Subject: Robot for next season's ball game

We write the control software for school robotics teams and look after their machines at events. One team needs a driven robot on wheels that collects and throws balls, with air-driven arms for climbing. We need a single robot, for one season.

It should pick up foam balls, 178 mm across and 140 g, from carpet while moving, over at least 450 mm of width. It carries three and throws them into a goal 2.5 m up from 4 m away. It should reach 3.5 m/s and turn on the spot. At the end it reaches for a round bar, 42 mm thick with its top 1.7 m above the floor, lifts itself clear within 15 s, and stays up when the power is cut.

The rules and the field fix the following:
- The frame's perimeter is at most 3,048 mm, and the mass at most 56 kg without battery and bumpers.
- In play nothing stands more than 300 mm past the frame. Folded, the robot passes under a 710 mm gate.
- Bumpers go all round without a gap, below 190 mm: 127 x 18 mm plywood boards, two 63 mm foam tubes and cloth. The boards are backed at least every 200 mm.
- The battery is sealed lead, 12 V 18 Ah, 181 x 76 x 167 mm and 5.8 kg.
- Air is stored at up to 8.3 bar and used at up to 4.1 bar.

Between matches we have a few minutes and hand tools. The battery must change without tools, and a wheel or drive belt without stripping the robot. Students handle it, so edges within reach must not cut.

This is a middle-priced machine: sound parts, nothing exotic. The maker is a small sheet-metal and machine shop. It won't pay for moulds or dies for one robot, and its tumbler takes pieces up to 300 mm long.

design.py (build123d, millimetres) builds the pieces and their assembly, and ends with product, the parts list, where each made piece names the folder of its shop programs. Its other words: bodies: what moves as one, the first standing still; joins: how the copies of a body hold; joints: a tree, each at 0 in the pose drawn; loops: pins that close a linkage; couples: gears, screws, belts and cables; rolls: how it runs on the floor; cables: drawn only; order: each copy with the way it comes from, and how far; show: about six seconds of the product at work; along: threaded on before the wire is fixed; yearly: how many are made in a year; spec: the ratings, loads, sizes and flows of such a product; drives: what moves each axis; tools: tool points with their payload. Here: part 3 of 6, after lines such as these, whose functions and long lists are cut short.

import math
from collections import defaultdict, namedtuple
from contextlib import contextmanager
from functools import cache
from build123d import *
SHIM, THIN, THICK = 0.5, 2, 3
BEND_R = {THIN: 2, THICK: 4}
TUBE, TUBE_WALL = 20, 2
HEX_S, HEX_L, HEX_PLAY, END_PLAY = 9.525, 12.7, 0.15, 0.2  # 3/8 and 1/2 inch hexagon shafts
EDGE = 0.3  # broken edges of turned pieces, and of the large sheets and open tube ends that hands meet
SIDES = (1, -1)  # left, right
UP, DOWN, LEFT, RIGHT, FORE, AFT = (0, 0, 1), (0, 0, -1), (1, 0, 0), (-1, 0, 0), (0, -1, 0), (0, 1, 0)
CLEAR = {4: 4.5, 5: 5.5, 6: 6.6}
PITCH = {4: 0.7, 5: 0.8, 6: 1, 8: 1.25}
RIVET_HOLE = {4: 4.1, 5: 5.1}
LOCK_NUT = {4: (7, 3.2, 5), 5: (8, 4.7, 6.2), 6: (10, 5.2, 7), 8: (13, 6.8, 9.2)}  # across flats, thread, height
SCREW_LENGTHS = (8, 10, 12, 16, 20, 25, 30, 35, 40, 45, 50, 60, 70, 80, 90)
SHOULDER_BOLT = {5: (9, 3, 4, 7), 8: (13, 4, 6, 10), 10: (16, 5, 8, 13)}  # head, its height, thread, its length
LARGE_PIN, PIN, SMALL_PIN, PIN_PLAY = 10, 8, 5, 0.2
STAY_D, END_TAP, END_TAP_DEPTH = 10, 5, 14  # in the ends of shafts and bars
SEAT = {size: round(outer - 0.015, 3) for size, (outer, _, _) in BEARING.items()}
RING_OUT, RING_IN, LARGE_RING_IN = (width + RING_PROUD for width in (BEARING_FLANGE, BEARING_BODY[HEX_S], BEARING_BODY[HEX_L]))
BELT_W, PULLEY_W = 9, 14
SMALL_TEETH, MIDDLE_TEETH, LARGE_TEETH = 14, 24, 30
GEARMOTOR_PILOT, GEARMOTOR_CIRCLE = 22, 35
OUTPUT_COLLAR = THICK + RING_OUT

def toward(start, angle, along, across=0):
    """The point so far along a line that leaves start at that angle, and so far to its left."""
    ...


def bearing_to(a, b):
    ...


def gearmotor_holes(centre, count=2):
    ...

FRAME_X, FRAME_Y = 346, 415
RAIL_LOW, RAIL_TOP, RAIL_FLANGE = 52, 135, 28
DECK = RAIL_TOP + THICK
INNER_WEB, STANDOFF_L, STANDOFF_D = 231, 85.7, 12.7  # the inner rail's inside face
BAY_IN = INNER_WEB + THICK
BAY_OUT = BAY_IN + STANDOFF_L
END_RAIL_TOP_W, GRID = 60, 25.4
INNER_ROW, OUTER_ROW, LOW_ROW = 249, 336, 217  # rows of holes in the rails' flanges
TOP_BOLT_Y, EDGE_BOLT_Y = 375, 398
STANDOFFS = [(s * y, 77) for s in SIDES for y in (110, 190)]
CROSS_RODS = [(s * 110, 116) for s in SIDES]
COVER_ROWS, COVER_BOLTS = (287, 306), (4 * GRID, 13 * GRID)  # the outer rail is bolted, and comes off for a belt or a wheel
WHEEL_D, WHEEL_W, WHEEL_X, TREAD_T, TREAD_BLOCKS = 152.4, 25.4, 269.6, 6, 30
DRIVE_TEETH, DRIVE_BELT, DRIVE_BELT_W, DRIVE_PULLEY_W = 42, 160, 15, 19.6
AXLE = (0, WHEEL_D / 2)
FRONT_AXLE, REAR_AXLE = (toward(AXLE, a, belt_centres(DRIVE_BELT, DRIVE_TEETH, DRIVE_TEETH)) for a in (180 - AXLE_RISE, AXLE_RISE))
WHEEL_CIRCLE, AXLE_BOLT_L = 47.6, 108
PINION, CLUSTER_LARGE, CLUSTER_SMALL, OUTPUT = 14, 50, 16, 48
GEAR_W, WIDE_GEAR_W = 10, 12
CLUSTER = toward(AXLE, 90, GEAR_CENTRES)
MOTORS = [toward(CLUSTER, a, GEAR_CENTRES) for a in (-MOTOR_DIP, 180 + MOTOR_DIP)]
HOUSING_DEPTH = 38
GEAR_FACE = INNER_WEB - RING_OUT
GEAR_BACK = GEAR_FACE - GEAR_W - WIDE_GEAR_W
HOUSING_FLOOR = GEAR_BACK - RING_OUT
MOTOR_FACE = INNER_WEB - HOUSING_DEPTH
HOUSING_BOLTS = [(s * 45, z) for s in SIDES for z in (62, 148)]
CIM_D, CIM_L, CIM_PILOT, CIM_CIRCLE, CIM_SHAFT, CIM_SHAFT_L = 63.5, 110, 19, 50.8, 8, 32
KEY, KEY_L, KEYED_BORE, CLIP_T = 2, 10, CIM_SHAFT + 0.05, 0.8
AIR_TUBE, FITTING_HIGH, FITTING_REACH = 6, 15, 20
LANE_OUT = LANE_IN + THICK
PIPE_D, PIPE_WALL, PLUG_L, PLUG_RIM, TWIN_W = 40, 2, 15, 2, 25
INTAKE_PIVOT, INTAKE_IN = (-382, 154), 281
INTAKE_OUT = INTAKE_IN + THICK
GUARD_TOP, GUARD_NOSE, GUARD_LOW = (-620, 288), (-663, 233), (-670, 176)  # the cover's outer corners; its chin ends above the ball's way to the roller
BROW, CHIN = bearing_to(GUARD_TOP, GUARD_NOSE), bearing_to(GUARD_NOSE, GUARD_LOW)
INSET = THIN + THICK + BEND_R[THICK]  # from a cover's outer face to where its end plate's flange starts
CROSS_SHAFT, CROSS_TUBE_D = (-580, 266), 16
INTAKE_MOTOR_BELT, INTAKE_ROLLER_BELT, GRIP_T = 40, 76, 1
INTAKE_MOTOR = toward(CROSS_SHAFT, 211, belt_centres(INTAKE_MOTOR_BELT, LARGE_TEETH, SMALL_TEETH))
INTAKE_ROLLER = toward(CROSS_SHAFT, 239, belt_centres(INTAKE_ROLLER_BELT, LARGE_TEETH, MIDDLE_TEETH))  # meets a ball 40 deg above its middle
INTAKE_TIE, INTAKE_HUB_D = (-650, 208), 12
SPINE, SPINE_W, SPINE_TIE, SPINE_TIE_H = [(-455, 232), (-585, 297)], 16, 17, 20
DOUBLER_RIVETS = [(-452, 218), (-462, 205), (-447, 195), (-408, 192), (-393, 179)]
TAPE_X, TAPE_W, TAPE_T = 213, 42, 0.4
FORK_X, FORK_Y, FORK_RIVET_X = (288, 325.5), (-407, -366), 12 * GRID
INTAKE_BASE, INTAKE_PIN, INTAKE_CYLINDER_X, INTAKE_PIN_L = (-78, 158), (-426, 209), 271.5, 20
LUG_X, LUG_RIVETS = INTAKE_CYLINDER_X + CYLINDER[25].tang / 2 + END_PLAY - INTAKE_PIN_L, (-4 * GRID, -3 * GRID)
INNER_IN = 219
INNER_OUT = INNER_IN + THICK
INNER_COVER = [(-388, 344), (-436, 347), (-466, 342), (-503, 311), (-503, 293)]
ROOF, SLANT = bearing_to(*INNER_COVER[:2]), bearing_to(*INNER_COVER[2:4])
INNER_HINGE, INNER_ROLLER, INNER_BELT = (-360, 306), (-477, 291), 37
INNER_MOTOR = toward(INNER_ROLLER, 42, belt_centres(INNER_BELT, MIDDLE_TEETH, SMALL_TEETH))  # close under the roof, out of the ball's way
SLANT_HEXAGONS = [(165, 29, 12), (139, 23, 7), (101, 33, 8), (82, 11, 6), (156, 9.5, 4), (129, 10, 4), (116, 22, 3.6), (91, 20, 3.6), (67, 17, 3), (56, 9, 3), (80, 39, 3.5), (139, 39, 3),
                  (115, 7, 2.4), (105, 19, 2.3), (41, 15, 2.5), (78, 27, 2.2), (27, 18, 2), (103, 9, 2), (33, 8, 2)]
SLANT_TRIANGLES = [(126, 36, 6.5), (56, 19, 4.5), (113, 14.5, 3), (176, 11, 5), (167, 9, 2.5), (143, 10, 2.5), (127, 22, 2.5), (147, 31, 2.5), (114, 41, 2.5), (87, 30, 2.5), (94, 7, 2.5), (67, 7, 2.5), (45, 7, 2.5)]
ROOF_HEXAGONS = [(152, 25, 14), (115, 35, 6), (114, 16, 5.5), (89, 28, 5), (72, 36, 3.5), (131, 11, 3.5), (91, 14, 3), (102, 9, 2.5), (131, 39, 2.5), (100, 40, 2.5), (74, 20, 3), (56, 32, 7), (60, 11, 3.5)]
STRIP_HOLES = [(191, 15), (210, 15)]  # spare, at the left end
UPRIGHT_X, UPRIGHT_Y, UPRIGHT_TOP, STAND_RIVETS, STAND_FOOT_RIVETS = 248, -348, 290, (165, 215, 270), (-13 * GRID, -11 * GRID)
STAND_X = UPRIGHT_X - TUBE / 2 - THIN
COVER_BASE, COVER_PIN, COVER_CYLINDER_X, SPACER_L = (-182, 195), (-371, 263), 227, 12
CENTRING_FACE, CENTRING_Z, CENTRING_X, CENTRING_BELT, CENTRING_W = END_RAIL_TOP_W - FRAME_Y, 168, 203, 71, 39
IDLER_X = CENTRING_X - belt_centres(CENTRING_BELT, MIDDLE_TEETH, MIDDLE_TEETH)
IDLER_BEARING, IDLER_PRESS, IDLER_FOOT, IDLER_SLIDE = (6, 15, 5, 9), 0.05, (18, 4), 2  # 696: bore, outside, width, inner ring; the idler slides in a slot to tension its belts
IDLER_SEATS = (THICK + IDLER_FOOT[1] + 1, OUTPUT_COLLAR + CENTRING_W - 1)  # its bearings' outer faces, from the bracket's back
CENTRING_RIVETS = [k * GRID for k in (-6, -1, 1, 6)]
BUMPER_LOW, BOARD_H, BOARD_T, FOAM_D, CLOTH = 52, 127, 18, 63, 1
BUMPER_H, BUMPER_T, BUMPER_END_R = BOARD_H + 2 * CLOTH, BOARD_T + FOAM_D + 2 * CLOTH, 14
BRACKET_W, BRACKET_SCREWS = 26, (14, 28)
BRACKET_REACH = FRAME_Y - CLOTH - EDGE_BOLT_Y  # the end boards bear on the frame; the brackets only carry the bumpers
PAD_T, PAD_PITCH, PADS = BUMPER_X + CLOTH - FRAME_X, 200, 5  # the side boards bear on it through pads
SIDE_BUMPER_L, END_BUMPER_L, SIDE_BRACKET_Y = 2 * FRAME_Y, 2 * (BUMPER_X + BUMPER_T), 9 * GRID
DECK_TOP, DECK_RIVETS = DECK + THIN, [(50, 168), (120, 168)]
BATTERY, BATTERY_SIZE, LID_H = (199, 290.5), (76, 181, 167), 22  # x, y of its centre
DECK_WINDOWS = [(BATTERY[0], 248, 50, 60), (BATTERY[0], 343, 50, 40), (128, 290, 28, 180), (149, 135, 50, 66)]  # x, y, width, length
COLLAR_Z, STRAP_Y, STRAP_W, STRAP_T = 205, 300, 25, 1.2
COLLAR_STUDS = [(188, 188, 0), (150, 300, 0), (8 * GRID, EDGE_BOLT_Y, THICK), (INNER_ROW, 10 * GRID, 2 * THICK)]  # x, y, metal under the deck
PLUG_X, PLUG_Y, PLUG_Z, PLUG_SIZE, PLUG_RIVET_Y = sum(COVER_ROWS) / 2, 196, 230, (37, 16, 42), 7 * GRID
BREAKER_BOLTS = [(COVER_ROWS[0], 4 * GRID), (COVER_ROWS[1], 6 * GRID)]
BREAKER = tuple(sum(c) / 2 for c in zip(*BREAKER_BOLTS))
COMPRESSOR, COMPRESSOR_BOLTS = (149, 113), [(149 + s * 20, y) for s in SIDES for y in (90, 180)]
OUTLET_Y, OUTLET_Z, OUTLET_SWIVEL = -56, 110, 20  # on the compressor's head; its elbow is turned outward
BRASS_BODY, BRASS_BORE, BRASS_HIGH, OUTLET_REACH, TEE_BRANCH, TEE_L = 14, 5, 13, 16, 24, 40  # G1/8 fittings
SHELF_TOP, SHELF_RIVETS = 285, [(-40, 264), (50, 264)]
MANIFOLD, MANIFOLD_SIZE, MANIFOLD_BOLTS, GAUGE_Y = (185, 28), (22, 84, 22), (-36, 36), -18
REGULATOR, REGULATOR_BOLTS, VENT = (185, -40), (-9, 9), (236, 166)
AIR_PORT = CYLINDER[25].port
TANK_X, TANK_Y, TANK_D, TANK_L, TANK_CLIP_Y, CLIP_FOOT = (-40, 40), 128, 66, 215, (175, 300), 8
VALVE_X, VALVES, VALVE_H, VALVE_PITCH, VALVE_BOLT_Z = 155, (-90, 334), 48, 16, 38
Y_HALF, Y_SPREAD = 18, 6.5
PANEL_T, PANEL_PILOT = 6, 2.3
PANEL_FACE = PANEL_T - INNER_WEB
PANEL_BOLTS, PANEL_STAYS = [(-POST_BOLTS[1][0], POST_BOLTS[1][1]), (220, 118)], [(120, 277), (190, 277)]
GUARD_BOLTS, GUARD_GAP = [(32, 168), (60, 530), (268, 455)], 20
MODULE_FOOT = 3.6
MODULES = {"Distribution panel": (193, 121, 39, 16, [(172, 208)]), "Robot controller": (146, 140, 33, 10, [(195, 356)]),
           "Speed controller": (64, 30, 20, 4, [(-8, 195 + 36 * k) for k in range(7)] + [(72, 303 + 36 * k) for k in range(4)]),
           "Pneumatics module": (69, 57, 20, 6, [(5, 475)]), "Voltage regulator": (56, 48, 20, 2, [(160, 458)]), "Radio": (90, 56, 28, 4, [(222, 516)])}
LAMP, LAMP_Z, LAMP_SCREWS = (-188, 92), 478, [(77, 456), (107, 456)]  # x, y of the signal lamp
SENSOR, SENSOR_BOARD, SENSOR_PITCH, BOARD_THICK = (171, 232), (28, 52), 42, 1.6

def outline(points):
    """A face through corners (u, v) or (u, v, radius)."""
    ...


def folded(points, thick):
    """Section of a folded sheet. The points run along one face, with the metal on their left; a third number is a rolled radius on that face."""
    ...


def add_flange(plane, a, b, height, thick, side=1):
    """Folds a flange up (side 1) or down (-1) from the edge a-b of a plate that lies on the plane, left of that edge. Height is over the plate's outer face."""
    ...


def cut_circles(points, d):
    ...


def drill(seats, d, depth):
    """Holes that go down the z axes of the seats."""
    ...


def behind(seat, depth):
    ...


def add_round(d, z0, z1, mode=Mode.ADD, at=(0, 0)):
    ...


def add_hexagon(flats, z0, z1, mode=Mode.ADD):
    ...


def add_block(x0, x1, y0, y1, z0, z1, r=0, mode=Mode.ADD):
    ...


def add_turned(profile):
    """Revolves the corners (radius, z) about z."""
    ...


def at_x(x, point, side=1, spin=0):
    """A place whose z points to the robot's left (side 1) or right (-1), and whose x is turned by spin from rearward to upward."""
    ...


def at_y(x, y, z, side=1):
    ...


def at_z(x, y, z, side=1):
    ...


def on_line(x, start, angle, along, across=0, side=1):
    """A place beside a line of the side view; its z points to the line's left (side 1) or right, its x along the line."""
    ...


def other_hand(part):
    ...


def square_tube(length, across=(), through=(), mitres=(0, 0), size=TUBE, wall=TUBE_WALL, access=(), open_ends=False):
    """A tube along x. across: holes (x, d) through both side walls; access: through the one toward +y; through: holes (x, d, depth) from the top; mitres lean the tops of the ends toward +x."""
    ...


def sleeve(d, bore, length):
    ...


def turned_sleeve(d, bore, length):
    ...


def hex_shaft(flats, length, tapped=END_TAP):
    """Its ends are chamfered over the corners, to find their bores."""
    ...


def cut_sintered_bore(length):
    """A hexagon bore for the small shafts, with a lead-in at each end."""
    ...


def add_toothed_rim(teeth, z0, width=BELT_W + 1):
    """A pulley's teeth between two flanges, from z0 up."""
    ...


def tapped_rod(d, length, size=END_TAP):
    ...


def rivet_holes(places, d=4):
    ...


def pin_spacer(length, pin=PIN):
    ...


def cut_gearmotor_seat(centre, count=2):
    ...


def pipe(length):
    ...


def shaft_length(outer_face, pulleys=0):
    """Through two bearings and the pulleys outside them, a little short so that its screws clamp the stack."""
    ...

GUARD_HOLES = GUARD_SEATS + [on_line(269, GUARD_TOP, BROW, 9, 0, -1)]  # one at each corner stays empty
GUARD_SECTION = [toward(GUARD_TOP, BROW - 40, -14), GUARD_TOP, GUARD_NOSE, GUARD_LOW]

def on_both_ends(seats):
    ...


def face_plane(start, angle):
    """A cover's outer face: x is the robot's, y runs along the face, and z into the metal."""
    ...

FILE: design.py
def intake_plate(motor):
    web = Plane.YZ.offset(INTAKE_IN)
    nose = math.dist(GUARD_TOP, GUARD_NOSE) - INSET * math.tan(math.radians(CHIN - BROW) / 2)
    brow, chin = [toward(GUARD_TOP, BROW, s, INSET) for s in (1, 54, nose)], [toward(GUARD_NOSE, CHIN, s, INSET) for s in (8, 46, 100)]
    with BuildPart() as plate:
        with BuildSketch(web):
            add(outline([(-393, 143, 8), (-370, 143, 10), (-368, 170, 20), (-416, 220, 10), *SPINE, (-606, 286, 5), brow[0], brow[2], (*chin[2], 20), (-604, 134, 16), (-604, 166, 10),
                         (-515, 170, 20), (-480, 184, 20), (-413, 184, 4), (-393, 162, 10)]))
            add(outline([(-594, 180, 3), (-506, 187, 3), (-574, 220, 3)]), mode=Mode.SUBTRACT)
            cut_circles([CROSS_SHAFT, INTAKE_ROLLER], SEAT[HEX_S])
            cut_circles([INTAKE_PIVOT], INTAKE_HUB_D)
            cut_circles([INTAKE_PIN], LARGE_PIN + PIN_PLAY)
            cut_circles(DOUBLER_RIVETS, RIVET_HOLE[4])
            cut_circles([INTAKE_TIE], CLEAR[5])
            if motor:
                cut_circles([toward(SPINE[0], bearing_to(*SPINE), SPINE_TIE, SPINE_TIE_H - BEND_R[THICK] - THICK + 0.5)], 6)
                cut_gearmotor_seat(INTAKE_MOTOR)
        extrude(amount=THICK)
        add_flange(web, *SPINE, SPINE_W, THICK, -1)
        for a, b, _ in (brow, chin):
            add_flange(web, a, b, 46, THICK, -1)
        drill(GUARD_HOLES, RIVET_HOLE[4], THIN + THICK)
    return plate.part


@cache
def make_left_intake_plate():
    return intake_plate(True)


@cache
def make_right_intake_plate():
    return other_hand(intake_plate(False))


@cache
def make_intake_doubler():
    """Lies inside an end plate, and thickens it round the cylinder's pin."""
    with BuildPart() as doubler:
        with BuildSketch():
            add(outline([(-470, 187, 4), (-411, 185, 8), (-394, 166, 4), (-378, 179, 4), (-416, 219, 10), (-454, 229, 6), (-470, 212, 6)]))
            cut_circles([INTAKE_PIN], LARGE_PIN + PIN_PLAY)
            cut_circles(DOUBLER_RIVETS, RIVET_HOLE[4])
        extrude(amount=THIN)
    return doubler.part


@cache
def make_intake_cover():
    with BuildPart() as cover:
        extrude(Plane.YZ * folded(GUARD_SECTION, THIN), amount=INTAKE_OUT - 3, both=True)
        with BuildSketch(face_plane(GUARD_NOSE, CHIN)):
            for x in (-163, -55, 55, 163):
                add(outline([(x + u, v, 2) for u, v in ((-28, 14), (20, 14), (28, 22), (28, 49), (-20, 49), (-28, 41))]))
            for x in (-110, 0, 110):
                for u, v, r in ((0, 18, 7), (-9, 35, 5), (10, 32, 4), (4, 46, 4)):
                    with Locations((x + u, v)):
                        RegularPolygon(r, 6, rotation=30)
        extrude(amount=THIN, mode=Mode.SUBTRACT)
        drill(on_both_ends(GUARD_HOLES), RIVET_HOLE[4], THIN)
    return cover.part


@cache
def make_tape_band():
    corner = BEND_R[THIN] + THIN
    with BuildPart() as tape:
        extrude(Plane.YZ * folded([(*p, corner) for p in GUARD_SECTION[::-1]], TAPE_T), amount=TAPE_W / 2, both=True)
    return tape.part


@cache
def make_cross_shaft():
    return hex_shaft(HEX_S, shaft_length(INTAKE_OUT, 1))


@cache
def make_cross_tube():
    return sleeve(CROSS_TUBE_D, 12, 2 * (INTAKE_OUT - RING_IN) - PULLEY_W)


@cache
def make_intake_shaft():
    return hex_shaft(HEX_S, shaft_length(INTAKE_OUT))


@cache
def make_intake_pipe():
    return pipe(2 * (INTAKE_OUT - RING_IN - PLUG_RIM) - PULLEY_W)


@cache
def make_grip(on_pipe):
    """Rubber tape round a roller, which drags the ball over the bumper."""
    return sleeve(PIPE_D + 2 * GRIP_T, PIPE_D, on_pipe().bounding_box().size.Z)


@cache
def make_intake_tie():
    return tapped_rod(STAY_D, 2 * INTAKE_IN)


@cache
def make_intake_hub():
    length = FORK_X[0] - 0.5 - INTAKE_IN
    with BuildPart() as hub:
        bore, seat, r = (PIN + 0.05) / 2, (INTAKE_HUB_D + 0.06) / 2, 8
        add_turned([(bore, 0), (seat - EDGE, 0), (seat, EDGE), (seat, THICK), (r, THICK), (r, length - EDGE), (r - EDGE, length), (bore, length)])
    return hub.part


@cache
def make_left_intake_fork():
    (inside, outside), (front, rear), top = FORK_X, FORK_Y, INTAKE_PIVOT[1] + 10
    with BuildPart() as fork:
        extrude(Plane.XZ.offset(-rear) * folded([(inside, top), (inside, DECK), (outside, DECK), (outside, top)], THIN), amount=rear - front, dir=FORE)
        for y, way in ((front, 1), (rear, -1)):
            extrude(Plane.YZ.offset(inside) * outline([(y, top - 12), (y + 10 * way, top), (y, top)]), amount=outside - inside, dir=LEFT, mode=Mode.SUBTRACT)
        drill([at_x(outside, INTAKE_PIVOT)], PIN + PIN_PLAY, outside - inside)
        drill([Pos(FORK_RIVET_X, -y, DECK + THIN) for y in (TOP_BOLT_Y, EDGE_BOLT_Y)], RIVET_HOLE[5], THIN)
    return fork.part


@cache
def make_right_intake_fork():
    return other_hand(make_left_intake_fork())


@cache
def make_left_cylinder_lug():
    web, low, (y, z) = Plane.YZ.offset(LUG_X), DECK + 2 * THIN, INTAKE_BASE
    front, rear = LUG_RIVETS[0] - 9, y + 11
    with BuildPart() as lug:
        with BuildSketch(web):
            add(outline([(front, low), (rear, low), (rear, z + 10, 9), (y - 10, z + 10, 9), (y - 10, low + 5, 2), (front, low + 5)]))
            cut_circles([INTAKE_BASE], PIN + PIN_PLAY)
        extrude(amount=THIN)
        add_flange(web, (front, low), (rear, low), 21, THIN, -1)
        drill([Pos(INNER_ROW, y, DECK + THIN) for y in LUG_RIVETS], RIVET_HOLE[5], THIN)
    return lug.part


@cache
def make_right_cylinder_lug():
    return other_hand(make_left_cylinder_lug())


# ---------------------------------------------------------------- inner roller and centring belts

INNER_SEATS = [on_line(x, start, angle, s, 0, -1) for x in (191, 207) for start, angle, along in ((INNER_COVER[0], ROOF, (9, 22, 35)), (INNER_COVER[2], SLANT, (15, 34))) for s in along]


def inner_plate(motor):
    web = Plane.YZ.offset(INNER_IN)
    roof, slant = [toward(INNER_COVER[0], ROOF, s, INSET) for s in (3, 42, -6, 45)], [toward(INNER_COVER[2], SLANT, s, INSET) for s in (7, 42, 4, 45)]
    with BuildPart() as plate:
        with BuildSketch(web):
            add(outline([(*roof[2], 6), roof[3], (-438, 342.5, 3), (-463, 338.5, 2), slant[2], slant[3], (-499, 300, 5), (-497, 272, 16), (-452, 272, 20), (-412, 284, 20), (-386, 278, 10), (-381, 254, 7), (-362, 254, 7), (-346, 312, 12)]))
            cut_circles([INNER_ROLLER], SEAT[HEX_S])
            cut_circles([INNER_HINGE], PIN + PIN_PLAY)
            cut_circles([COVER_PIN], SMALL_PIN + PIN_PLAY)
            if motor:
                cut_gearmotor_seat(INNER_MOTOR)
        extrude(amount=THICK)
        for a, b, *_ in (roof, slant):
            add_flange(web, a, b, 39, THICK, -1)
        drill(INNER_SEATS, RIVET_HOLE[4], THIN + THICK)
    return plate.part


@cache
def make_left_inner_plate():
    return inner_plate(True)


@cache
def make_right_inner_plate():
    return other_hand(inner_plate(False))


@cache
def make_inner_cover():
    patterns = ((INNER_COVER[0], ROOF, ROOF_HEXAGONS, 6), (INNER_COVER[2], SLANT, SLANT_HEXAGONS, 6), (INNER_COVER[2], SLANT, SLANT_TRIANGLES, 3))
    with BuildPart() as cover:
        extrude(Plane.YZ * folded(INNER_COVER, THIN), amount=INNER_OUT, both=True)
        for start, angle, holes, corners in patterns:
            with BuildSketch(face_plane(start, angle)):
                for x, along, r in holes:
                    with Locations((x, along), (-x, along)):
                        RegularPolygon(r, corners, rotation=-90)
            extrude(amount=THIN, mode=Mode.SUBTRACT)
        drill(on_both_ends(INNER_SEATS) + [on_line(x, INNER_COVER[1], bearing_to(*INNER_COVER[1:3]), s, 0, -1) for x, s in STRIP_HOLES], RIVET_HOLE[4], THIN)
    return cover.part


@cache
def make_inner_shaft():
    return hex_shaft(HEX_S, shaft_length(INNER_OUT, 2))


@cache
def make_inner_pipe():
    return pipe(2 * (INNER_OUT - RING_IN - PLUG_RIM))


@cache
def make_end_wheel():
    with BuildPart() as wheel:
        add_turned([(0, 0), (7, 0), (7, 2), (25, 2, 2), (25, PULLEY_W - 1, 2), (7, PULLEY_W - 1), (7, PULLEY_W), (0, PULLEY_W)])
        add_hexagon(HEX_S + HEX_PLAY, 0, PULLEY_W, Mode.SUBTRACT)
    return wheel.part


@cache
def make_cover_upright():
    return square_tube(UPRIGHT_TOP - DECK, rivet_holes([z - DECK for z in STAND_RIVETS]))


@cache
def make_left_cover_stand():
    web, low = Plane.YZ.offset(STAND_X), DECK + 2 * THIN
    front, back, heel = UPRIGHT_Y - TUBE / 2, UPRIGHT_Y + TUBE / 2, STAND_FOOT_RIVETS[1] + 9
    with BuildPart() as stand:
        with BuildSketch(web):
            add(outline([(front, low), (heel, low), (heel, 160, 5), (back + 8, 232, 10), (back, 240, 5), (back, UPRIGHT_TOP, 5), (INNER_HINGE[0] + 5, INNER_HINGE[1] + 12, 10),
                         (INNER_HINGE[0] - 15, INNER_HINGE[1] + 6, 9), (front, 262, 10)]))
            cut_circles([(UPRIGHT_Y, z) for z in STAND_RIVETS], RIVET_HOLE[4])
            cut_circles([INNER_HINGE], PIN + PIN_PLAY)
        extrude(amount=THIN)
        add_flange(web, (back + 0.5, low), (heel, low), 23, THIN)
        drill([Pos(INNER_ROW, y, DECK + THIN) for y in STAND_FOOT_RIVETS], RIVET_HOLE[5], THIN)
    return stand.part


@cache
def make_right_cover_stand():
    return other_hand(make_left_cover_stand())


@cache
def make_small_pin_spacer():
    return pin_spacer(SPACER_L, SMALL_PIN)


@cache
def make_centring_bracket():
    web = CENTRING_FACE - THICK
    with BuildPart() as bracket:
        extrude(Plane.YZ * folded([(-TOP_BOLT_Y - 10, DECK), (CENTRING_FACE, DECK), (CENTRING_FACE, CENTRING_Z + 20)], THICK), amount=CENTRING_X + 25, both=True)
        notch = [(IDLER_X + 6, CENTRING_Z + 21), (IDLER_X - 37, DECK + 9, 10)]  # a centred ball drops through here
        extrude(Plane.XZ.offset(-CENTRING_FACE) * outline(notch + [(-x, *rest) for x, *rest in notch[::-1]]), amount=THICK, mode=Mode.SUBTRACT)
        for s in SIDES:
            drill([at_y(s * CENTRING_X, web, CENTRING_Z, -1)], GEARMOTOR_PILOT + 0.3, THICK)
            drill([at_y(s * CENTRING_X + u * GEARMOTOR_CIRCLE / 2, web, CENTRING_Z, -1) for u in SIDES], CLEAR[4], THICK)
            with BuildSketch(Plane(at_y(s * IDLER_X, web, CENTRING_Z, -1))):
                SlotCenterToCenter(2 * IDLER_SLIDE, CLEAR[6])
            extrude(amount=-THICK, mode=Mode.SUBTRACT)
        drill([Pos(x, -TOP_BOLT_Y, DECK + THICK) for x in CENTRING_RIVETS], RIVET_HOLE[5], THICK)
    return bracket.part


def add_twin_rims():
    add_round(24, 0, CENTRING_W)
    for z in (1, CENTRING_W - 13):
        add_toothed_rim(MIDDLE_TEETH, z)


@cache
def make_centring_pulley():
    with BuildPart() as pulley:
        add_twin_rims()
        cut_sintered_bore(CENTRING_W)
    return pulley.part


@cache
def make_centring_idler():
    (_, seat, wide, ring), (near, far) = IDLER_BEARING, (z - OUTPUT_COLLAR for z in IDLER_SEATS)
    with BuildPart() as idler:
        add_twin_rims()
        add_round(ring + 3, 0, CENTRING_W, Mode.SUBTRACT)
        for z0, z1 in ((0, near + wide), (far - wide, CENTRING_W)):
            add_round(seat - IDLER_PRESS, z0, z1, Mode.SUBTRACT)
        for z0, z1 in ((0, near), (far, CENTRING_W)):
            add_round(IDLER_FOOT[0] + 1, z0, z1, Mode.SUBTRACT)
    return idler.part


@cache
def make_idler_outer_ring():
    _, d, wide, ring = IDLER_BEARING
    return sleeve(d, ring + 0.4, wide)


@cache
def make_idler_inner_ring():
    bore, _, wide, ring = IDLER_BEARING
    return sleeve(ring, bore, wide)


@cache
def make_idler_spacer():
    bore, _, wide, ring = IDLER_BEARING
    return turned_sleeve(ring, bore + 0.1, IDLER_SEATS[1] - IDLER_SEATS[0] - 2 * wide)

@cache
def make_idler_foot():
    """Its nose bears on a bearing's inner ring, and its broad face on the bracket or under the screw's head."""
    bore, nose, r, top = (IDLER_BEARING[0] + 0.1) / 2, IDLER_BEARING[3] / 2, IDLER_FOOT[0] / 2, IDLER_FOOT[1] + 1
    with BuildPart() as foot:
        add_turned([(bore, 0), (nose - EDGE, 0), (nose, EDGE), (nose, 1), (r, 1), (r, top - EDGE), (r - EDGE, top), (bore, top)])
    return foot.part


# ---------------------------------------------------------------- bumpers: x along, y outward, z up

def board_screws(half):
    return [at_y(s * half, 0, DECK + z - BUMPER_LOW, -1) for s in SIDES for z in BRACKET_SCREWS]


def bumper_board(length, half):
    with BuildPart() as board:
        add_block(CLOTH - length / 2, length / 2 - CLOTH, CLOTH, CLOTH + BOARD_T, CLOTH, CLOTH + BOARD_H)
        drill(board_screws(half), 3, CLOTH + BOARD_T)
    return board.part


def bumper_foam(length):
    with BuildPart() as foam:
        Cylinder(FOAM_D / 2, length - 2 * BUMPER_END_R, rotation=(0, 90, 0))
        Cylinder(FOAM_D / 6, length, rotation=(0, 90, 0), mode=Mode.SUBTRACT)
    return foam.part


def bumper_body(length, inset):
    """The padded shape, so far inside the cloth's outer face."""
    front, r, end_r, end = BUMPER_T - inset, FOAM_D / 2 + CLOTH - inset, BUMPER_END_R - inset, length / 2 - inset
    with BuildPart() as body:
        extrude(Plane.YZ * outline([(inset, inset), (front, inset, r), (front, BUMPER_H - inset, r), (inset, BUMPER_H - inset)]), amount=end, both=True)
        extrude(outline([(-end, inset), (end, inset), (end, front + 0.01, end_r), (-end, front + 0.01, end_r)]), amount=BUMPER_H, mode=Mode.INTERSECT)
    return body.part


def bumper_cloth(length):
    with BuildPart() as cloth:
        add(bumper_body(length, 0))
        add(bumper_body(length, CLOTH), mode=Mode.SUBTRACT)
        add_block(-length, length, 0, CLOTH, 0, BUMPER_H, mode=Mode.SUBTRACT)
    return cloth.part


@cache
def make_side_board():
    return bumper_board(SIDE_BUMPER_L, SIDE_BRACKET_Y)


@cache
def make_end_board():
    return bumper_board(END_BUMPER_L, INNER_ROW)


@cache
def make_side_foam():
    return bumper_foam(SIDE_BUMPER_L)


@cache
def make_end_foam():
    return bumper_foam(END_BUMPER_L)


@cache
def make_side_cloth():
    return bumper_cloth(SIDE_BUMPER_L)


@cache
def make_end_cloth():
    return bumper_cloth(END_BUMPER_L)


@cache
def make_bumper_bracket():
    with BuildPart() as bracket:
        extrude(Plane.YZ * folded([(-BRACKET_REACH - 9, 0), (CLOTH, 0), (CLOTH, BRACKET_SCREWS[1] + 8)], THIN), amount=BRACKET_W / 2, both=True)
        drill([Pos(0, -BRACKET_REACH, THIN)], CLEAR[5], THIN)
        drill([at_y(0, CLOTH, z) for z in BRACKET_SCREWS], CLEAR[4], THIN)
    return bracket.part


@cache
def make_bumper_pad():
    """Reaches over both flanges of the outer rail."""
    with BuildPart() as pad:
        add_block(-BOARD_T / 2, BOARD_T / 2, CLOTH - PAD_T, CLOTH, 0, DECK - BUMPER_LOW)
    return pad.part


# ---------------------------------------------------------------- battery and power

@cache
def make_battery_deck():
    plane, inside = Plane.XY.offset(DECK), LANE_OUT + 2 * THIN
    with BuildPart() as deck:
        with BuildSketch(plane):
            add(outline([(inside, 32), (180, 32, 3), (180, 80, 3), (FRAME_X, 80, 3), (FRAME_X, 208, 3), (260, 208, 3), (260, 266, 3), (243, 272, 3), (243, 384, 3), (230, 384, 3), (230, 408, 3), (inside, 408, 3)]))
            cut_circles([(INNER_ROW, COVER_BOLTS[0])] + [(x, PLUG_RIVET_Y) for x in COVER_ROWS] + [(5 * GRID, EDGE_BOLT_Y)], RIVET_HOLE[5])
            cut_circles([stud[:2] for stud in COLLAR_STUDS] + BREAKER_BOLTS + [(OUTER_ROW, COVER_BOLTS[0])], CLEAR[5])
            cut_circles(COMPRESSOR_BOLTS, CLEAR[4])
            for x, y, wide, long in DECK_WINDOWS:
                with Locations((x, y)):
                    RectangleRounded(wide, long, 10, mode=Mode.SUBTRACT)
            with Locations((BATTERY[0], STRAP_Y)), GridLocations(BATTERY_SIZE[0] + STRAP_T, 0, 2, 1):  # slots for the strap
                RectangleRounded(2 * STRAP_T, STRAP_W + 4, 1, mode=Mode.SUBTRACT)
        extrude(amount=THIN)
        add_flange(plane, (inside, 145), (inside, 35), 38, THIN)
        drill([at_x(LANE_OUT + THIN, p) for p in DECK_RIVETS], RIVET_HOLE[4], THIN)
    return deck.part


@cache
def make_battery_collar():
    with BuildPart() as collar:
        with BuildSketch():
            add(outline([(140, 178, 5), (258, 178, 5), (258, 372, 5), (228, 407, 5), (140, 407, 5)]))
            with Locations(BATTERY):
                RectangleRounded(BATTERY_SIZE[0] + 2, BATTERY_SIZE[1] + 2, 3, mode=Mode.SUBTRACT)
            with Locations((BATTERY[0], STRAP_Y)):
                RectangleRounded(BATTERY_SIZE[0] + 6, STRAP_W + 4, 1.5, mode=Mode.SUBTRACT)
            cut_circles([stud[:2] for stud in COLLAR_STUDS], CLEAR[5])
        extrude(amount=THICK)
    return collar.part


@cache
def make_collar_post():
    return sleeve(8, 6, COLLAR_Z - DECK_TOP)


@cache
def make_battery_case():
    w, l, h = BATTERY_SIZE
    with BuildPart() as case:
        add_block(-w / 2, w / 2, -l / 2, l / 2, 0, h - LID_H, 3)
    return case.part


@cache
def make_battery_lid():
    w, l, h = BATTERY_SIZE
    with BuildPart() as lid:
        add_block(-w / 2, w / 2, -l / 2, l / 2, h - LID_H, h, 3)
        for s in SIDES:
            add_block(10, w, s * (l / 2 - 14) - 18, s * (l / 2 - 14) + 18, h - 13, h, mode=Mode.SUBTRACT)
            add_round(16, h - 13, h - 1, at=(24, s * (l / 2 - 14)))  # terminal under its boot
    return lid.part


@cache
def make_battery_strap():
    """Goes over the lid and under the deck, and is drawn tight by its cam buckle."""
    half, high = BATTERY_SIZE[0] / 2, BATTERY_SIZE[2]
    with BuildPart() as strap:
        for grow, mode in ((STRAP_T, Mode.ADD), (0, Mode.SUBTRACT)):
            corners = [(u * (half + grow), z, grow) for u, z in ((-1, -THIN - grow), (1, -THIN - grow), (1, high + grow), (-1, high + grow))]
            extrude(Plane.XZ * outline(corners), amount=STRAP_W / 2, both=True, mode=mode)
        add_block(-30, 4, -STRAP_W / 2 - 3, STRAP_W / 2 + 3, high, high + 9, 3)
    return strap.part


@cache
def make_battery_plug():
    """One half of the two-pole plug, from its mating face along z."""
    w, t, l = PLUG_SIZE
    with BuildPart() as plug:
        add_block(-w / 2, w / 2, -t / 2, t / 2, 0, l, 2)
        add_block(-1, 1, -t, 1 - t / 2, 8, l, mode=Mode.SUBTRACT)
        drill([at_y(0, t / 2, 22)], CLEAR[4], t)
        drill([Pos(s * w / 4, 0, l) for s in SIDES], 10, 10)
    return plug.part


@cache
def make_plug_bracket():
    with BuildPart() as bracket:
        section = folded([(PLUG_RIVET_Y - 9, DECK_TOP), (PLUG_Y + THIN, DECK_TOP), (PLUG_Y + THIN, PLUG_Z - 8)], THIN)
        extrude(Plane.YZ.offset(PLUG_X) * section, amount=PLUG_SIZE[0] / 2, both=True)
        drill([Pos(x, PLUG_RIVET_Y, DECK_TOP + THIN) for x in COVER_ROWS], RIVET_HOLE[5], THIN)
        drill([at_y(PLUG_X, PLUG_Y + THIN, PLUG_Z - 22)], CLEAR[4], THIN)
    return bracket.part


@cache
def make_main_breaker():
    with BuildPart() as breaker:
        add_block(-24, 24, -35, 35, 0, 5, 6)
        add_block(-24, 24, -18, 18, 5, 30, 4)
        add_round(10, 30, 36, at=(0, 8))  # the trip button
        for s in SIDES:
            add_round(12, 5, 24, at=(-s * 12, s * 26))  # studs under boots
        drill([Pos(x - BREAKER[0], y - BREAKER[1], 5) for x, y in BREAKER_BOLTS], CLEAR[5], 5)
    return breaker.part


# ---------------------------------------------------------------- air supply

COMPRESSOR_PORT, OUTLET_PORT, TEE_PORT = Pos(0, OUTLET_Y, OUTLET_Z), at_y(0, OUTLET_REACH, BRASS_HIGH), at_y(0, -BRASS_HIGH, TEE_BRANCH, -1)


@cache
def make_compressor():
    with BuildPart() as compressor:
        add_block(-27, 27, -75, 75, 0, 4, 4)
        with Locations((0, 8, 26)):
            Cylinder(23, 96, rotation=(90, 0, 0))
        add_block(-25, 25, -75, -38, 4, 70, 8)
        for k in range(6):  # cooling fins of the head
            add_block(-20, 20, -74, -38, 73 + 6 * k, 76 + 6 * k, 6)
        add_round(26, 70, OUTLET_Z, at=(0, OUTLET_Y))
        drill([COMPRESSOR_PORT], AIR_PORT, 8)
        for x, y in COMPRESSOR_BOLTS:
            add_round(10, 4, 60, Mode.SUBTRACT, (x - COMPRESSOR[0], y - COMPRESSOR[1]))
            add_round(CLEAR[4], 0, 4, Mode.SUBTRACT, (x - COMPRESSOR[0], y - COMPRESSOR[1]))
    return compressor.part


@cache
def make_air_shelf():
    with BuildPart() as shelf:
        extrude(Plane.XZ.offset(-72) * folded([(206, SHELF_TOP), (LANE_OUT, SHELF_TOP), (LANE_OUT, 254)], THIN), amount=130, dir=FORE)
        plane, front, rear, edge = Plane.XY.offset(SHELF_TOP - THIN), VALVES[0] - 32, VALVES[0] + 26, VALVE_X - 2 * THIN
        extrude(plane * outline([(LANE_OUT + 8, -58), (LANE_OUT + 8, front, 5), (edge, front), (edge, rear), (edge - 3, rear), (edge - 3, -58)]), amount=THIN)
        add_flange(plane, (edge, front), (edge, rear), VALVES[1] + VALVE_BOLT_Z + 10 - SHELF_TOP, THIN)
        drill([at_x(VALVE_X, (VALVES[0], VALVES[1] + s * VALVE_BOLT_Z)) for s in SIDES], CLEAR[4], THIN)
        drill([at_x(LANE_OUT + THIN, p) for p in SHELF_RIVETS], RIVET_HOLE[4], THIN)
        drill([Pos(MANIFOLD[0], MANIFOLD[1] + y, SHELF_TOP) for y in MANIFOLD_BOLTS] + [Pos(REGULATOR[0] + x, REGULATOR[1], SHELF_TOP) for x in REGULATOR_BOLTS], CLEAR[4], THIN)
    return shelf.part


MANIFOLD_PORTS = [Pos(0, GAUGE_Y, MANIFOLD_SIZE[2]), at_x(-MANIFOLD_SIZE[0] / 2, (4, 12), -1)]
MANIFOLD_TUBES = [at_y(0, MANIFOLD_SIZE[1] / 2, 15), at_x(MANIFOLD_SIZE[0] / 2, (0, 12)), at_x(MANIFOLD_SIZE[0] / 2, (14, 12))]  # from the compressor, to the tanks, to the vent
REGULATOR_PORT, REGULATOR_TUBES = at_x(15, (0, 24)), [at_x(-15, (0, z), -1) for z in (14, 30)]


@cache
def make_manifold():
    w, l, h = MANIFOLD_SIZE
    with BuildPart() as block:
        add_block(-w / 2, w / 2, -l / 2, l / 2, 0, h, 2)
        drill(MANIFOLD_PORTS, AIR_PORT, 8)
        drill(MANIFOLD_TUBES, AIR_TUBE, 8)
        drill([at_z(0, y, 0, -1) for y in MANIFOLD_BOLTS], 4, 8)
    return block.part


@cache
def make_regulator():
    with BuildPart() as regulator:
        add_block(-15, 15, -15, 15, 0, 40, 3)
        add_round(24, 40, 62)
        drill([REGULATOR_PORT], AIR_PORT, 8)
        drill(REGULATOR_TUBES, AIR_TUBE, 8)
        drill([at_z(x, 0, 0, -1) for x in REGULATOR_BOLTS], 4, 8)
    return regulator.part


def add_stud():
    """G1/8."""
    add_round(AIR_PORT, -6, 0)
    add_hexagon(13, 0, 6)


@cache
def make_gauge_case():
    with BuildPart() as case:
        add_stud()
        add_round(40, 6, 24)
        add_round(36, 20, 24, Mode.SUBTRACT)
    return case.part


@cache
def make_gauge_dial():
    with BuildPart() as dial:
        add_round(36, 20, 22)
        with Locations((0, 0, 22)), PolarLocations(14.5, 11, -45, 297):
            Box(4, 0.6, 0.6, mode=Mode.SUBTRACT)
        add_block(-3, 12, -0.6, 0.6, 22, 22.6)
    return dial.part


@cache
def make_outlet_elbow():
    """Screws into the compressor's head, and takes the tee along y."""
    half = BRASS_BODY / 2
    with BuildPart() as elbow:
        add_stud()
        add_block(-half, half, -half, OUTLET_REACH, BRASS_HIGH - half, BRASS_HIGH + half, 2)
        add_round(BRASS_BORE, -6, BRASS_HIGH + BRASS_BORE / 2 + 1, Mode.SUBTRACT)
        drill([OUTLET_PORT], BRASS_BORE, OUTLET_REACH)
        drill([OUTLET_PORT], AIR_PORT, 8)
    return elbow.part


@cache
def make_relief_tee():
    """Its branch carries the relief valve, so that no tube lies between that and the compressor; the tube leaves along z."""
    with BuildPart() as tee:
        add_stud()
        add_round(BRASS_BODY - 2, 6, TEE_L)
        add_block(-BRASS_BODY / 2, BRASS_BODY / 2, -BRASS_HIGH, BRASS_BODY / 2, TEE_BRANCH - BRASS_BODY / 2, TEE_BRANCH + BRASS_BODY / 2, 2)
        add_round(BRASS_BORE, -6, TEE_L, Mode.SUBTRACT)
        drill([TEE_PORT], BRASS_BORE - 1, BRASS_HIGH)
        drill([TEE_PORT], AIR_PORT, 8)
        drill([Pos(0, 0, TEE_L)], AIR_TUBE, 8)
    return tee.part


@cache
def make_relief_valve():
    with BuildPart() as valve:
        add_stud()
        add_turned([(0, 6), (6, 6), (6, 26), (8, 26), (8, 34), (6, 34), (6, 38), (9, 40), (9, 52), (7, 54), (0, 54)])
    return valve.part


@cache
def make_pressure_switch():
    with BuildPart() as switch:
        add_stud()
        add_round(21, 6, 36)
        for s in SIDES:
            add_block(s * 6 - 0.5, s * 6 + 0.5, -3, 3, 36, 44)
    return switch.part


@cache
def make_vent_cock():
    with BuildPart() as cock:
        add_block(-20, 20, -7, 7, 0, 14, 2)
        add_round(8, 14, 18)
        add_block(-6, 26, -5, 5, 18, 23, 4)
    return cock.part


@cache
def make_air_tank():
    with BuildPart() as tank:
        add_turned([(0, -8), (7, -8), (7, 0), (TANK_D / 2, 0, 22), (TANK_D / 2, TANK_L, 22), (7, TANK_L), (7, TANK_L + 8), (0, TANK_L + 8)])
        room = Plane.XZ * outline([(0, 4), (TANK_D / 2 - 4, 4, 18), (TANK_D / 2 - 4, TANK_L - 4, 18), (0, TANK_L - 4)])
        revolve(room, Axis.Z, mode=Mode.SUBTRACT)
        add_round(AIR_TUBE, -8, TANK_L + 8, Mode.SUBTRACT)
    return tank.part


@cache
def make_tank_clip():
    middle = CLIP_FOOT + TANK_D / 2
    with BuildPart() as clip:
        with BuildSketch(Plane.XZ):
            with Locations((0, middle)):
                Circle(TANK_D / 2 + 3)
            with Locations((0, CLIP_FOOT)):
                Rectangle(24, 2 * CLIP_FOOT)
            with Locations((0, middle)):
                Circle(TANK_D / 2, mode=Mode.SUBTRACT)
            with Locations((0, middle + TANK_D / 2 + 8)):
                Rectangle(2 * TANK_D, TANK_D, mode=Mode.SUBTRACT)
        extrude(amount=8, both=True)
        add_round(9, 4, 12, Mode.SUBTRACT)
        add_round(CLEAR[4], 0, 4, Mode.SUBTRACT)
    return clip.part


def valve_outlet(valve, outlet):
    """Each valve has two twin outlets, for the cylinders on the left and on the right."""
    return Pos(14 * (outlet - 1.5), VALVE_PITCH * (1.5 - valve), VALVE_H)


VALVE_INLET, VALVE_SOCKET = (at_y(18, s * 2 * VALVE_PITCH, 14, s) for s in SIDES)


@cache
def make_valve_block():
    with BuildPart() as block:
        add_block(-30, 30, -VALVE_BOLT_Z - 7, VALVE_BOLT_Z + 7, 0, 5, 3)
        add_block(-30, 30, -2 * VALVE_PITCH, 2 * VALVE_PITCH, 5, 22)
        for k in range(-2, 2):
            add_block(-30, 30, k * VALVE_PITCH + 0.5, (k + 1) * VALVE_PITCH - 0.5, 22, VALVE_H, 1)
        drill([Pos(0, s * VALVE_BOLT_Z, 5) for s in SIDES], CLEAR[4], 5)
        drill([valve_outlet(valve, outlet) for valve in range(4) for outlet in range(4)] + [VALVE_INLET], AIR_TUBE, 10)
    return block.part


Y_MOUTHS = [at_z(0, 0, -Y_HALF, -1), Pos(Y_SPREAD, 0, Y_HALF), Pos(-Y_SPREAD, 0, Y_HALF)]


@cache
def make_y_fitting():
    with BuildPart() as fitting:
        add_round(12, -Y_HALF, 0)
        add_block(-Y_SPREAD - 6.2, Y_SPREAD + 6.2, -6.2, 6.2, -3, 4, 6.1)
        for s in SIDES:
            add_round(12, 0, Y_HALF, at=(s * Y_SPREAD, 0))
        drill(Y_MOUTHS, AIR_TUBE, 10)
    return fitting.part


@cache
def make_motor_plug():
    """A mated pair, along z."""
    with BuildPart() as plug:
        extrude(Plane.XY.offset(-12) * outline([(-8, -4, 1), (5, -4), (8, -1), (8, 1), (5, 4), (-8, 4, 1)]), amount=24)
        for s in SIDES:
            drill([at_z(s * 3.5, 0, 12 * end, end) for end in SIDES], 4, 5)
    return plug.part


# ---------------------------------------------------------------- electronics

def module_screws(name):
    length, width, *_, centres = MODULES[name]
    return [(y + s * (length / 2 - 4), z + s * (width / 2 - 6)) for y, z in centres for s in SIDES]


@cache
def make_electronics_panel():
    with BuildPart() as panel:
        with BuildSketch():
            add(outline([(130, 92, 5), (245, 92, 5), (245, 140, 5), (278, 140, 5), (278, 550, 20), (40, 556, 30), (-45, 508, 20), (-45, 172, 5), (16, 172, 5), (16, 160, 3), (72, 160, 5), (72, 140, 5), (130, 140, 5)]))
            cut_circles(PANEL_BOLTS + PANEL_STAYS + GUARD_BOLTS, CLEAR[5])
            cut_circles([p for name in MODULES for p in module_screws(name)], PANEL_PILOT)
            cut_circles(LAMP_SCREWS, CLEAR[4])
            for length, width, *_, centres in MODULES.values():  # air for their backs
                with Locations(*centres):
                    RectangleRounded(*((length - 40, width - 30, 12) if length > 100 else (length - 24, width - 10, 6)), mode=Mode.SUBTRACT)
        extrude(amount=PANEL_T)
    return panel.part


@cache
def make_clear_guard():
    with BuildPart() as guard:
        with BuildSketch():
            add(outline([(15, 150, 10), (300, 150, 10), (300, 380, 40), (362, 430, 60), (362, 578, 100), (15, 578, 60)]))
            cut_circles(GUARD_BOLTS, CLEAR[5])
        extrude(amount=THIN)
    return guard.part


@cache
def make_guard_spacer():
    return sleeve(10, 6, GUARD_GAP)


@cache
def make_panel_stay():
    return tapped_rod(STAY_D, -PANEL_FACE - LANE_OUT)


@cache
def make_module(name):
    """A bought box of electronics: a foot with two screw holes, and a case with a row of terminals along each long edge."""
    length, width, high, ways, _ = MODULES[name]
    with BuildPart() as module:
        add_block(-length / 2, length / 2, -width / 2, width / 2, 0, MODULE_FOOT, 2)
        add_block(8 - length / 2, length / 2 - 8, -width / 2, width / 2, MODULE_FOOT, high, 2)
        with Locations((0, 0, high)), GridLocations((length - 24) / ways, width - 8, ways, 2):
            Box(8.2 if ways > 6 else 6, 9, 10, mode=Mode.SUBTRACT)
        drill([Pos(s * (length / 2 - 4), s * (width / 2 - 6), MODULE_FOOT) for s in SIDES], 3.4, MODULE_FOOT)
    return module.part


@cache
def make_ball_sensor_board():
    with BuildPart() as board:
        with BuildSketch():
            RectangleRounded(*SENSOR_BOARD, 2)
            cut_circles([(0, s * SENSOR_PITCH / 2) for s in SIDES], 4.3)
        extrude(amount=BOARD_THICK)
    return board.part


@cache
def make_lamp_bracket():
    with BuildPart() as bracket:
        section = folded([(LAMP[0] + 24, LAMP_Z), (PANEL_FACE, LAMP_Z), (PANEL_FACE, LAMP_SCREWS[0][1] - 8)], THIN)
        extrude(Plane.XZ.offset(-LAMP[1]) * section, amount=24, both=True)
        drill([Pos(*LAMP, LAMP_Z)], 22.5, THIN)
        drill([at_x(PANEL_FACE + THIN, p) for p in LAMP_SCREWS], CLEAR[4], THIN)
    return bracket.part


@cache
def make_lamp_base():
    with BuildPart() as base:
        add_round(46, 0, 16)
        add_round(22, -24, 0)
    return base.part


@cache
def make_lamp_lens():
    with BuildPart() as lens:
        add_turned([(0, 16), (22, 16), (21, 42, 12), (0, 42)])
    return lens.part


@cache
def make_lamp_nut():
    return sleeve(30, 22, 6)


# ================================================================ where each copy sits, what moves with it, and the order of assembly

PLACES, BODIES = defaultdict(list), defaultdict(list, frame=[])
JOINS, JOINTS, LOOPS, COUPLES, DRIVES, ORDER = [], [], [], [], [], []
benches = [ORDER]
HAND = {1: "left", -1: "right"}


def z_of(place):
    return tuple(round(c, 5) for c in Plane(place).z_dir)


def copy_of(name, place, on):
    PLACES[name].append(place)
    BODIES[on].append(f"{name}-{len(PLACES[name])}")
    return BODIES[on][-1]


def step(copies, way, travel, via=None):
    """Told from the place outward: so far along way, and then by the move via."""
    return {"put": copies, "path": [[c * travel for c in way], list(via)]} if via else {"put": copies, "from": list(way), "travel": travel}


def fit(name, *places, on="frame", way=None, travel=60, via=None):
    """The next step: copies of a piece, which come from way, or down their own z. Gives their names."""
    names, steps = [copy_of(name, place, on) for place in places], defaultdict(list)
    for copy, place in zip(names, places):
        steps[way or z_of(place)].append(copy)
    benches[-1] += [step(copies, side, travel, via) for side, copies in steps.items()]
    return names


def fit_unit(parts, way, travel=60):
    """The parts (name, place, body) of one bought unit, in one step."""
    names = [copy_of(*part) for part in parts]
    benches[-1].append(step(names, way, travel))
    return names


def wind(name, place, on="frame"):
    copy = copy_of(name, place, on)
    benches[-1].append({"put": [copy], "in_place": "wound"})
    return copy


@contextmanager
def built_aside(name, way, travel, via=None):
    benches.append([])
    yield
    steps = benches.pop()
    benches[-1] += [{"group": name, "steps": steps}, step([f"@{name}"], way, travel, via)]


def join(kind, first, *others):
    JOINS.extend([other, first, kind] for other in others)


def hinge(name, on, moves, x, point, axis=LEFT, **more):
    JOINTS.append({"name": name, "type": "hinge", "on": on, "moves": moves, "at": [x, *point], "axis": list(axis), **more})


def rivets(seats, grip, d=4, on="frame", via=None, kind="Rivet"):
    return fit(f"{kind} {d}x{grip:g}", *seats, on=on, travel=grip + 8, via=via)


def screws(seats, d, length, on="frame", kind="Cap", room=2, via=None, lock=False, patch=False):
    """lock: set with thread lock; patch: with a nylon patch instead, where thread lock would crack a plastic."""
    return fit(f"{kind} screw M{d}x{length}" + ", thread lock" * lock + ", nylon patch" * patch, *seats, on=on, travel=length + room, via=via)


def bolts(seats, d, grip, on="frame", kind="Cap", room=2, nut_via=None):
    length = next(n for n in SCREW_LENGTHS if n >= grip + LOCK_NUT[d][2] + 0.5)
    screws(seats, d, length, on, kind, room)
    for seat in seats:
        fit(f"Lock nut M{d}", behind(seat, grip), on=on, travel=length - grip + 1, via=nut_via)


def pivot_bolt(seat, d, length, on="frame", via=None, nut_via=None):
    """A shoulder bolt, with its lock nut tight against the shoulder."""
    *_, size, reach = SHOULDER_BOLT[d]
    fit(f"Shoulder bolt {d}x{length}", seat, on=on, travel=length + reach + 2, via=via)
    fit(f"Lock nut M{size}", behind(seat, length), on=on, travel=reach + 2, via=nut_via)


def press_bearing(kind, seat, plate, on, turns):
    """Presses a flanged bearing into a plate of body on; its inner ring goes with body turns. Gives the inner ring."""
    outer, inner = fit_unit([(f"{kind} outer ring", seat, on), (f"{kind} inner ring", seat, turns)], z_of(seat), 10)
    join("press", plate, outer)
    return inner


def gearmotor(name, face, on, turns, count=2):
    """Screws a gearmotor behind a plate; face is on the plate's near side, with z along the shaft. Gives gearhead and output."""
    head, _, output = fit_unit([(f"{name} gearhead", face, on), (f"{name} motor", face, on), (f"{name} output", face, turns)], z_of(behind(face, 0)), 50)
    screws([face * Pos(*p, THICK) for p in gearmotor_holes((0, 0), count)], 4, 10, on, "Button", lock=True)
    return [head, output]


def belt_drive(name, x, first, second, follows, drive, pulleys, on="frame"):
    """Lays a belt from the first centre to the second; pulleys: the driver's copy, then the follower's."""
    COUPLES.append({"follows": follows, "drive": drive, "between": list(pulleys), "belt": wind(name, at_x(x, first, 1, bearing_to(first, second)), on)})


def thread(d, start, end, pitch=None, male=False):
    return {"male": male, "d": d, "pitch": pitch or PITCH[d], "from": list(start), "to": list(end)}


def shoulder_bolt(d, length):
    _, _, size, reach = SHOULDER_BOLT[d]
    return {"bought": f"low-head shoulder bolt {d} x {length}, M{size}", "finish": "zinc steel", "grams": round(0.0062 * d * d * (length + 14)),
            "threads": [thread(size, (0, 0, -length), (0, 0, -length - reach), male=True)]}


def output_thread(length=PULLEY_W):
    return [thread(END_TAP, (0, 0, OUTPUT_COLLAR + length - END_PLAY), (0, 0, OUTPUT_COLLAR + length - 12))]


GEARHEAD_THREADS = [thread(4, (*p, 0), (*p, -10)) for p in gearmotor_holes((0, 0), 4)]

# ---------------------------------------------------------------- chassis
CIM_THREADS = [thread(5, (s * CIM_CIRCLE / 2, 0, 0), (s * CIM_CIRCLE / 2, 0, -12)) for s in SIDES]
ROLLING, inner_rails = [], {}


def turned(side):
    """Takes a piece that is drawn on the left, and is alike fore and aft, to that side."""
    return Rot(0, 0, 90 - 90 * side)


def mount_wheel(side, axle, body, pulleys):
    """Builds a wheel with its pulleys, given as (name, 1 outboard or -1 inboard). Gives the core's copy and the pulleys'."""
    place = at_x(side * WHEEL_X, axle, side)
    core, tread = fit_unit([("Wheel core", place, body), ("Wheel tread", place, body)], z_of(place))
    ROLLING.append([body, tread])
    names = []
    for name, out in pulleys:
        back = at_x(side * (WHEEL_X + WHEEL_W * (out > 0)), axle, side * out, 90 - 90 * out)
        names += fit(name, back, on=body)
        fit("Tapping screw 4.2x19", *[back * Pos(*toward((0, 0), 120 * k, WHEEL_CIRCLE / 2), 6) for k in range(3)], on=body, travel=35)
    return core, names


def key_on(name, place, width, shaft, on):
    """Keys a wheel to a motor's shaft, between two push clips."""
    join("press", shaft, *fit("Push clip", place * Pos(0, 0, -CLIP_T), on=on, travel=45))
    fit("Key", place * Pos(0, 0, (width - KEY_L) / 2), on=on, travel=45)
    wheel, = fit(name, place, on=on, travel=45)
    join("press", shaft, *fit("Push clip", place * Pos(0, 0, width), on=on, travel=45))
    return wheel


def drive_side(side):
    hand, out, inward = HAND[side], (side, 0, 0), (-side, 0, 0)
    drive, cluster = f"{hand} drive", f"{hand} cluster"
    rail, = fit("Inner rail", turned(side), way=out)
    inner_rails[side] = rail
    join("press", rail, *fit("Clinch nut M5", *[at_z(side * INNER_ROW, s * EDGE_BOLT_Y, RAIL_TOP - THICK, -1) for s in SIDES], travel=5))
    press_bearing("Large bearing", at_x(side * INNER_WEB, AXLE, -side), rail, "frame", drive)
    press_bearing("Small bearing", at_x(side * INNER_WEB, CLUSTER, -side, 180 / CLUSTER_SMALL), rail, "frame", cluster)

    with built_aside(f"{hand} gearbox", inward, 150):
        housing, = fit("Gearbox housing", at_x(side * MOTOR_FACE, (0, 0), side, 90 - 90 * side))
        press_bearing("Round bearing", at_x(side * HOUSING_FLOOR, AXLE, side), housing, "frame", drive)
        cluster_ring = press_bearing("Small bearing", at_x(side * HOUSING_FLOOR, CLUSTER, side, 180 / CLUSTER_SMALL), housing, "frame", cluster)
        pinions, motors = [], []
        for centre, end in zip(MOTORS, ("rear", "front")):
            rotor, face = f"{hand} {end} motor", at_x(side * MOTOR_FACE, centre, side, 90)
            # the large cluster gear stands half a small tooth off the horizontal, and a pinion's tooth lies in its gap
            line = bearing_to(CLUSTER, centre)
            spin = line + 180 + (line - 180 / CLUSTER_SMALL - 180 / CLUSTER_LARGE) * CLUSTER_LARGE / PINION
            case, shaft = fit_unit([("Drive motor", face, "frame"), ("Drive motor shaft", at_x(side * MOTOR_FACE, centre, side, spin), rotor)], inward)
            screws([face * Pos(s * CIM_CIRCLE / 2, 0, HOUSING_FLOOR - MOTOR_FACE) for s in SIDES], 5, 20, lock=True)
            pinion = key_on("Pinion", at_x(side * GEAR_BACK, centre, side, spin), GEAR_W + 1, shaft, rotor)
            hinge(rotor, "frame", rotor, side * MOTOR_FACE, centre)
            pinions.append((rotor, pinion))
            motors.append([case, shaft])
        # retaining compound keeps the cluster shaft in the housing's bearing; the output shaft draws out once the outer rail is off
        join("glue", cluster_ring, *fit("Cluster shaft", at_x(side * (HOUSING_FLOOR - RING_IN), CLUSTER, side, 180 / CLUSTER_SMALL), on=cluster))
        large, = fit("Large cluster gear", at_x(side * GEAR_BACK, CLUSTER, side, 180 / CLUSTER_SMALL), on=cluster)
        small, = fit("Small cluster gear", at_x(side * (GEAR_BACK + GEAR_W), CLUSTER, side, 180 / CLUSTER_SMALL), on=cluster)
        fit("Gear spacer", at_x(side * GEAR_BACK, AXLE, side), on=drive)
        fit("Output shaft", at_x(side * (GEAR_FACE - GEAR_W), AXLE, side), on=drive)
        wheel_gear, = fit("Output gear", at_x(side * (GEAR_FACE - GEAR_W), AXLE, side), on=drive, travel=120)
        join("glue", housing, *fit("Drive encoder", at_x(side * MOTOR_FACE, AXLE, -side, 90 + 90 * side), travel=130))
    bolts([at_x(side * BAY_IN, p, side) for p in HOUSING_BOLTS], 5, THICK + HOUSING_DEPTH)
    hinge(drive, "frame", drive, side * WHEEL_X, AXLE)
    hinge(cluster, "frame", cluster, side * GEAR_BACK, CLUSTER)
    COUPLES.append({"follows": cluster, "drive": drive, "ratio": -OUTPUT / CLUSTER_SMALL, "between": [small, wheel_gear]})
    COUPLES.extend({"follows": rotor, "drive": cluster, "ratio": -CLUSTER_LARGE / PINION, "between": [pinion, large]} for rotor, pinion in pinions)
    DRIVES.append({"joint": drive, "by": motors[0], "rated": 10, "peak": 34, "speed": 2970})  # two motors, each at 27 A and at its controller's 100 A surge; "by" names one of them

    fit("Hub spacer", at_x(side * (INNER_WEB + LARGE_RING_IN), AXLE, side), on=drive, travel=100)
    with built_aside(f"{hand} centre wheel", out, 100):
        _, hubs = mount_wheel(side, AXLE, drive, [("Hub pulley", -1), ("Hub pulley", 1)])
    for axle, end, hub, belt_side in ((FRONT_AXLE, "front", hubs[0], -1), (REAR_AXLE, "rear", hubs[1], 1)):
        body = f"{hand} {end} wheel"
        fit("Inner axle spacer", at_x(side * BAY_IN, axle, side))
        with built_aside(body, out, 100):
            core, (pulley,) = mount_wheel(side, axle, body, [("Wheel pulley", belt_side)])
            press_bearing("Round bearing", at_x(side * WHEEL_X, axle, -side), core, body, "frame")
            fit("Bearing spacer", at_x(side * (WHEEL_X + RING_IN), axle, side))
            press_bearing("Round bearing", at_x(side * (WHEEL_X + WHEEL_W), axle, side), core, body, "frame")
        fit("Outer axle spacer", at_x(side * (WHEEL_X + WHEEL_W + RING_OUT), axle, side))
        hinge(body, "frame", body, side * WHEEL_X, axle)
        belt_x = WHEEL_X + WHEEL_W / 2 + belt_side * (WHEEL_W / 2 + DRIVE_PULLEY_W - DRIVE_BELT_W / 2 - 1.5)
        belt_drive("Drive belt", side * belt_x, AXLE, axle, body, drive, (hub, pulley))
    fit("Rail standoff", *[at_x(side * BAY_IN, p, side) for p in STANDOFFS])
    screws([at_x(side * INNER_WEB, p, -side) for p in STANDOFFS], 6, 16, kind="Button", lock=True)
    with built_aside(f"{hand} outer rail", out, 40):
        rail, = fit("Outer rail", turned(side), way=out)
        press_bearing("Round bearing", at_x(side * BAY_OUT, AXLE, -side), rail, "frame", drive)
        join("press", rail, *fit("Clinch nut M5", *[at_z(side * OUTER_ROW, s * SIDE_BRACKET_Y, RAIL_TOP - THICK, -1) for s in SIDES], travel=5))
    screws([at_x(side * (BAY_OUT + THICK), p, side) for p in STANDOFFS], 6, 16, kind="Button", lock=True)
    for axle in (FRONT_AXLE, REAR_AXLE):
        fit("Axle bolt", at_x(side * (BAY_OUT + THICK), axle, side), travel=AXLE_BOLT_L + 5)
        fit("Axle nut", at_x(side * INNER_WEB, axle, -side), travel=20)


for side in SIDES:
    with built_aside(f"{HAND[side]} side", (side, 0, 0), 300):
        drive_side(side)
    if side > 0:
        fit("Cross rod", *[at_x(INNER_WEB, p, -1) for p in CROSS_RODS])
    screws([at_x(side * BAY_IN, p, side) for p in CROSS_RODS], 6, 16, kind="Button", lock=True, room=120)
for end in SIDES:
    fit("End rail", turned(end), way=(0, -end, 0), travel=80)
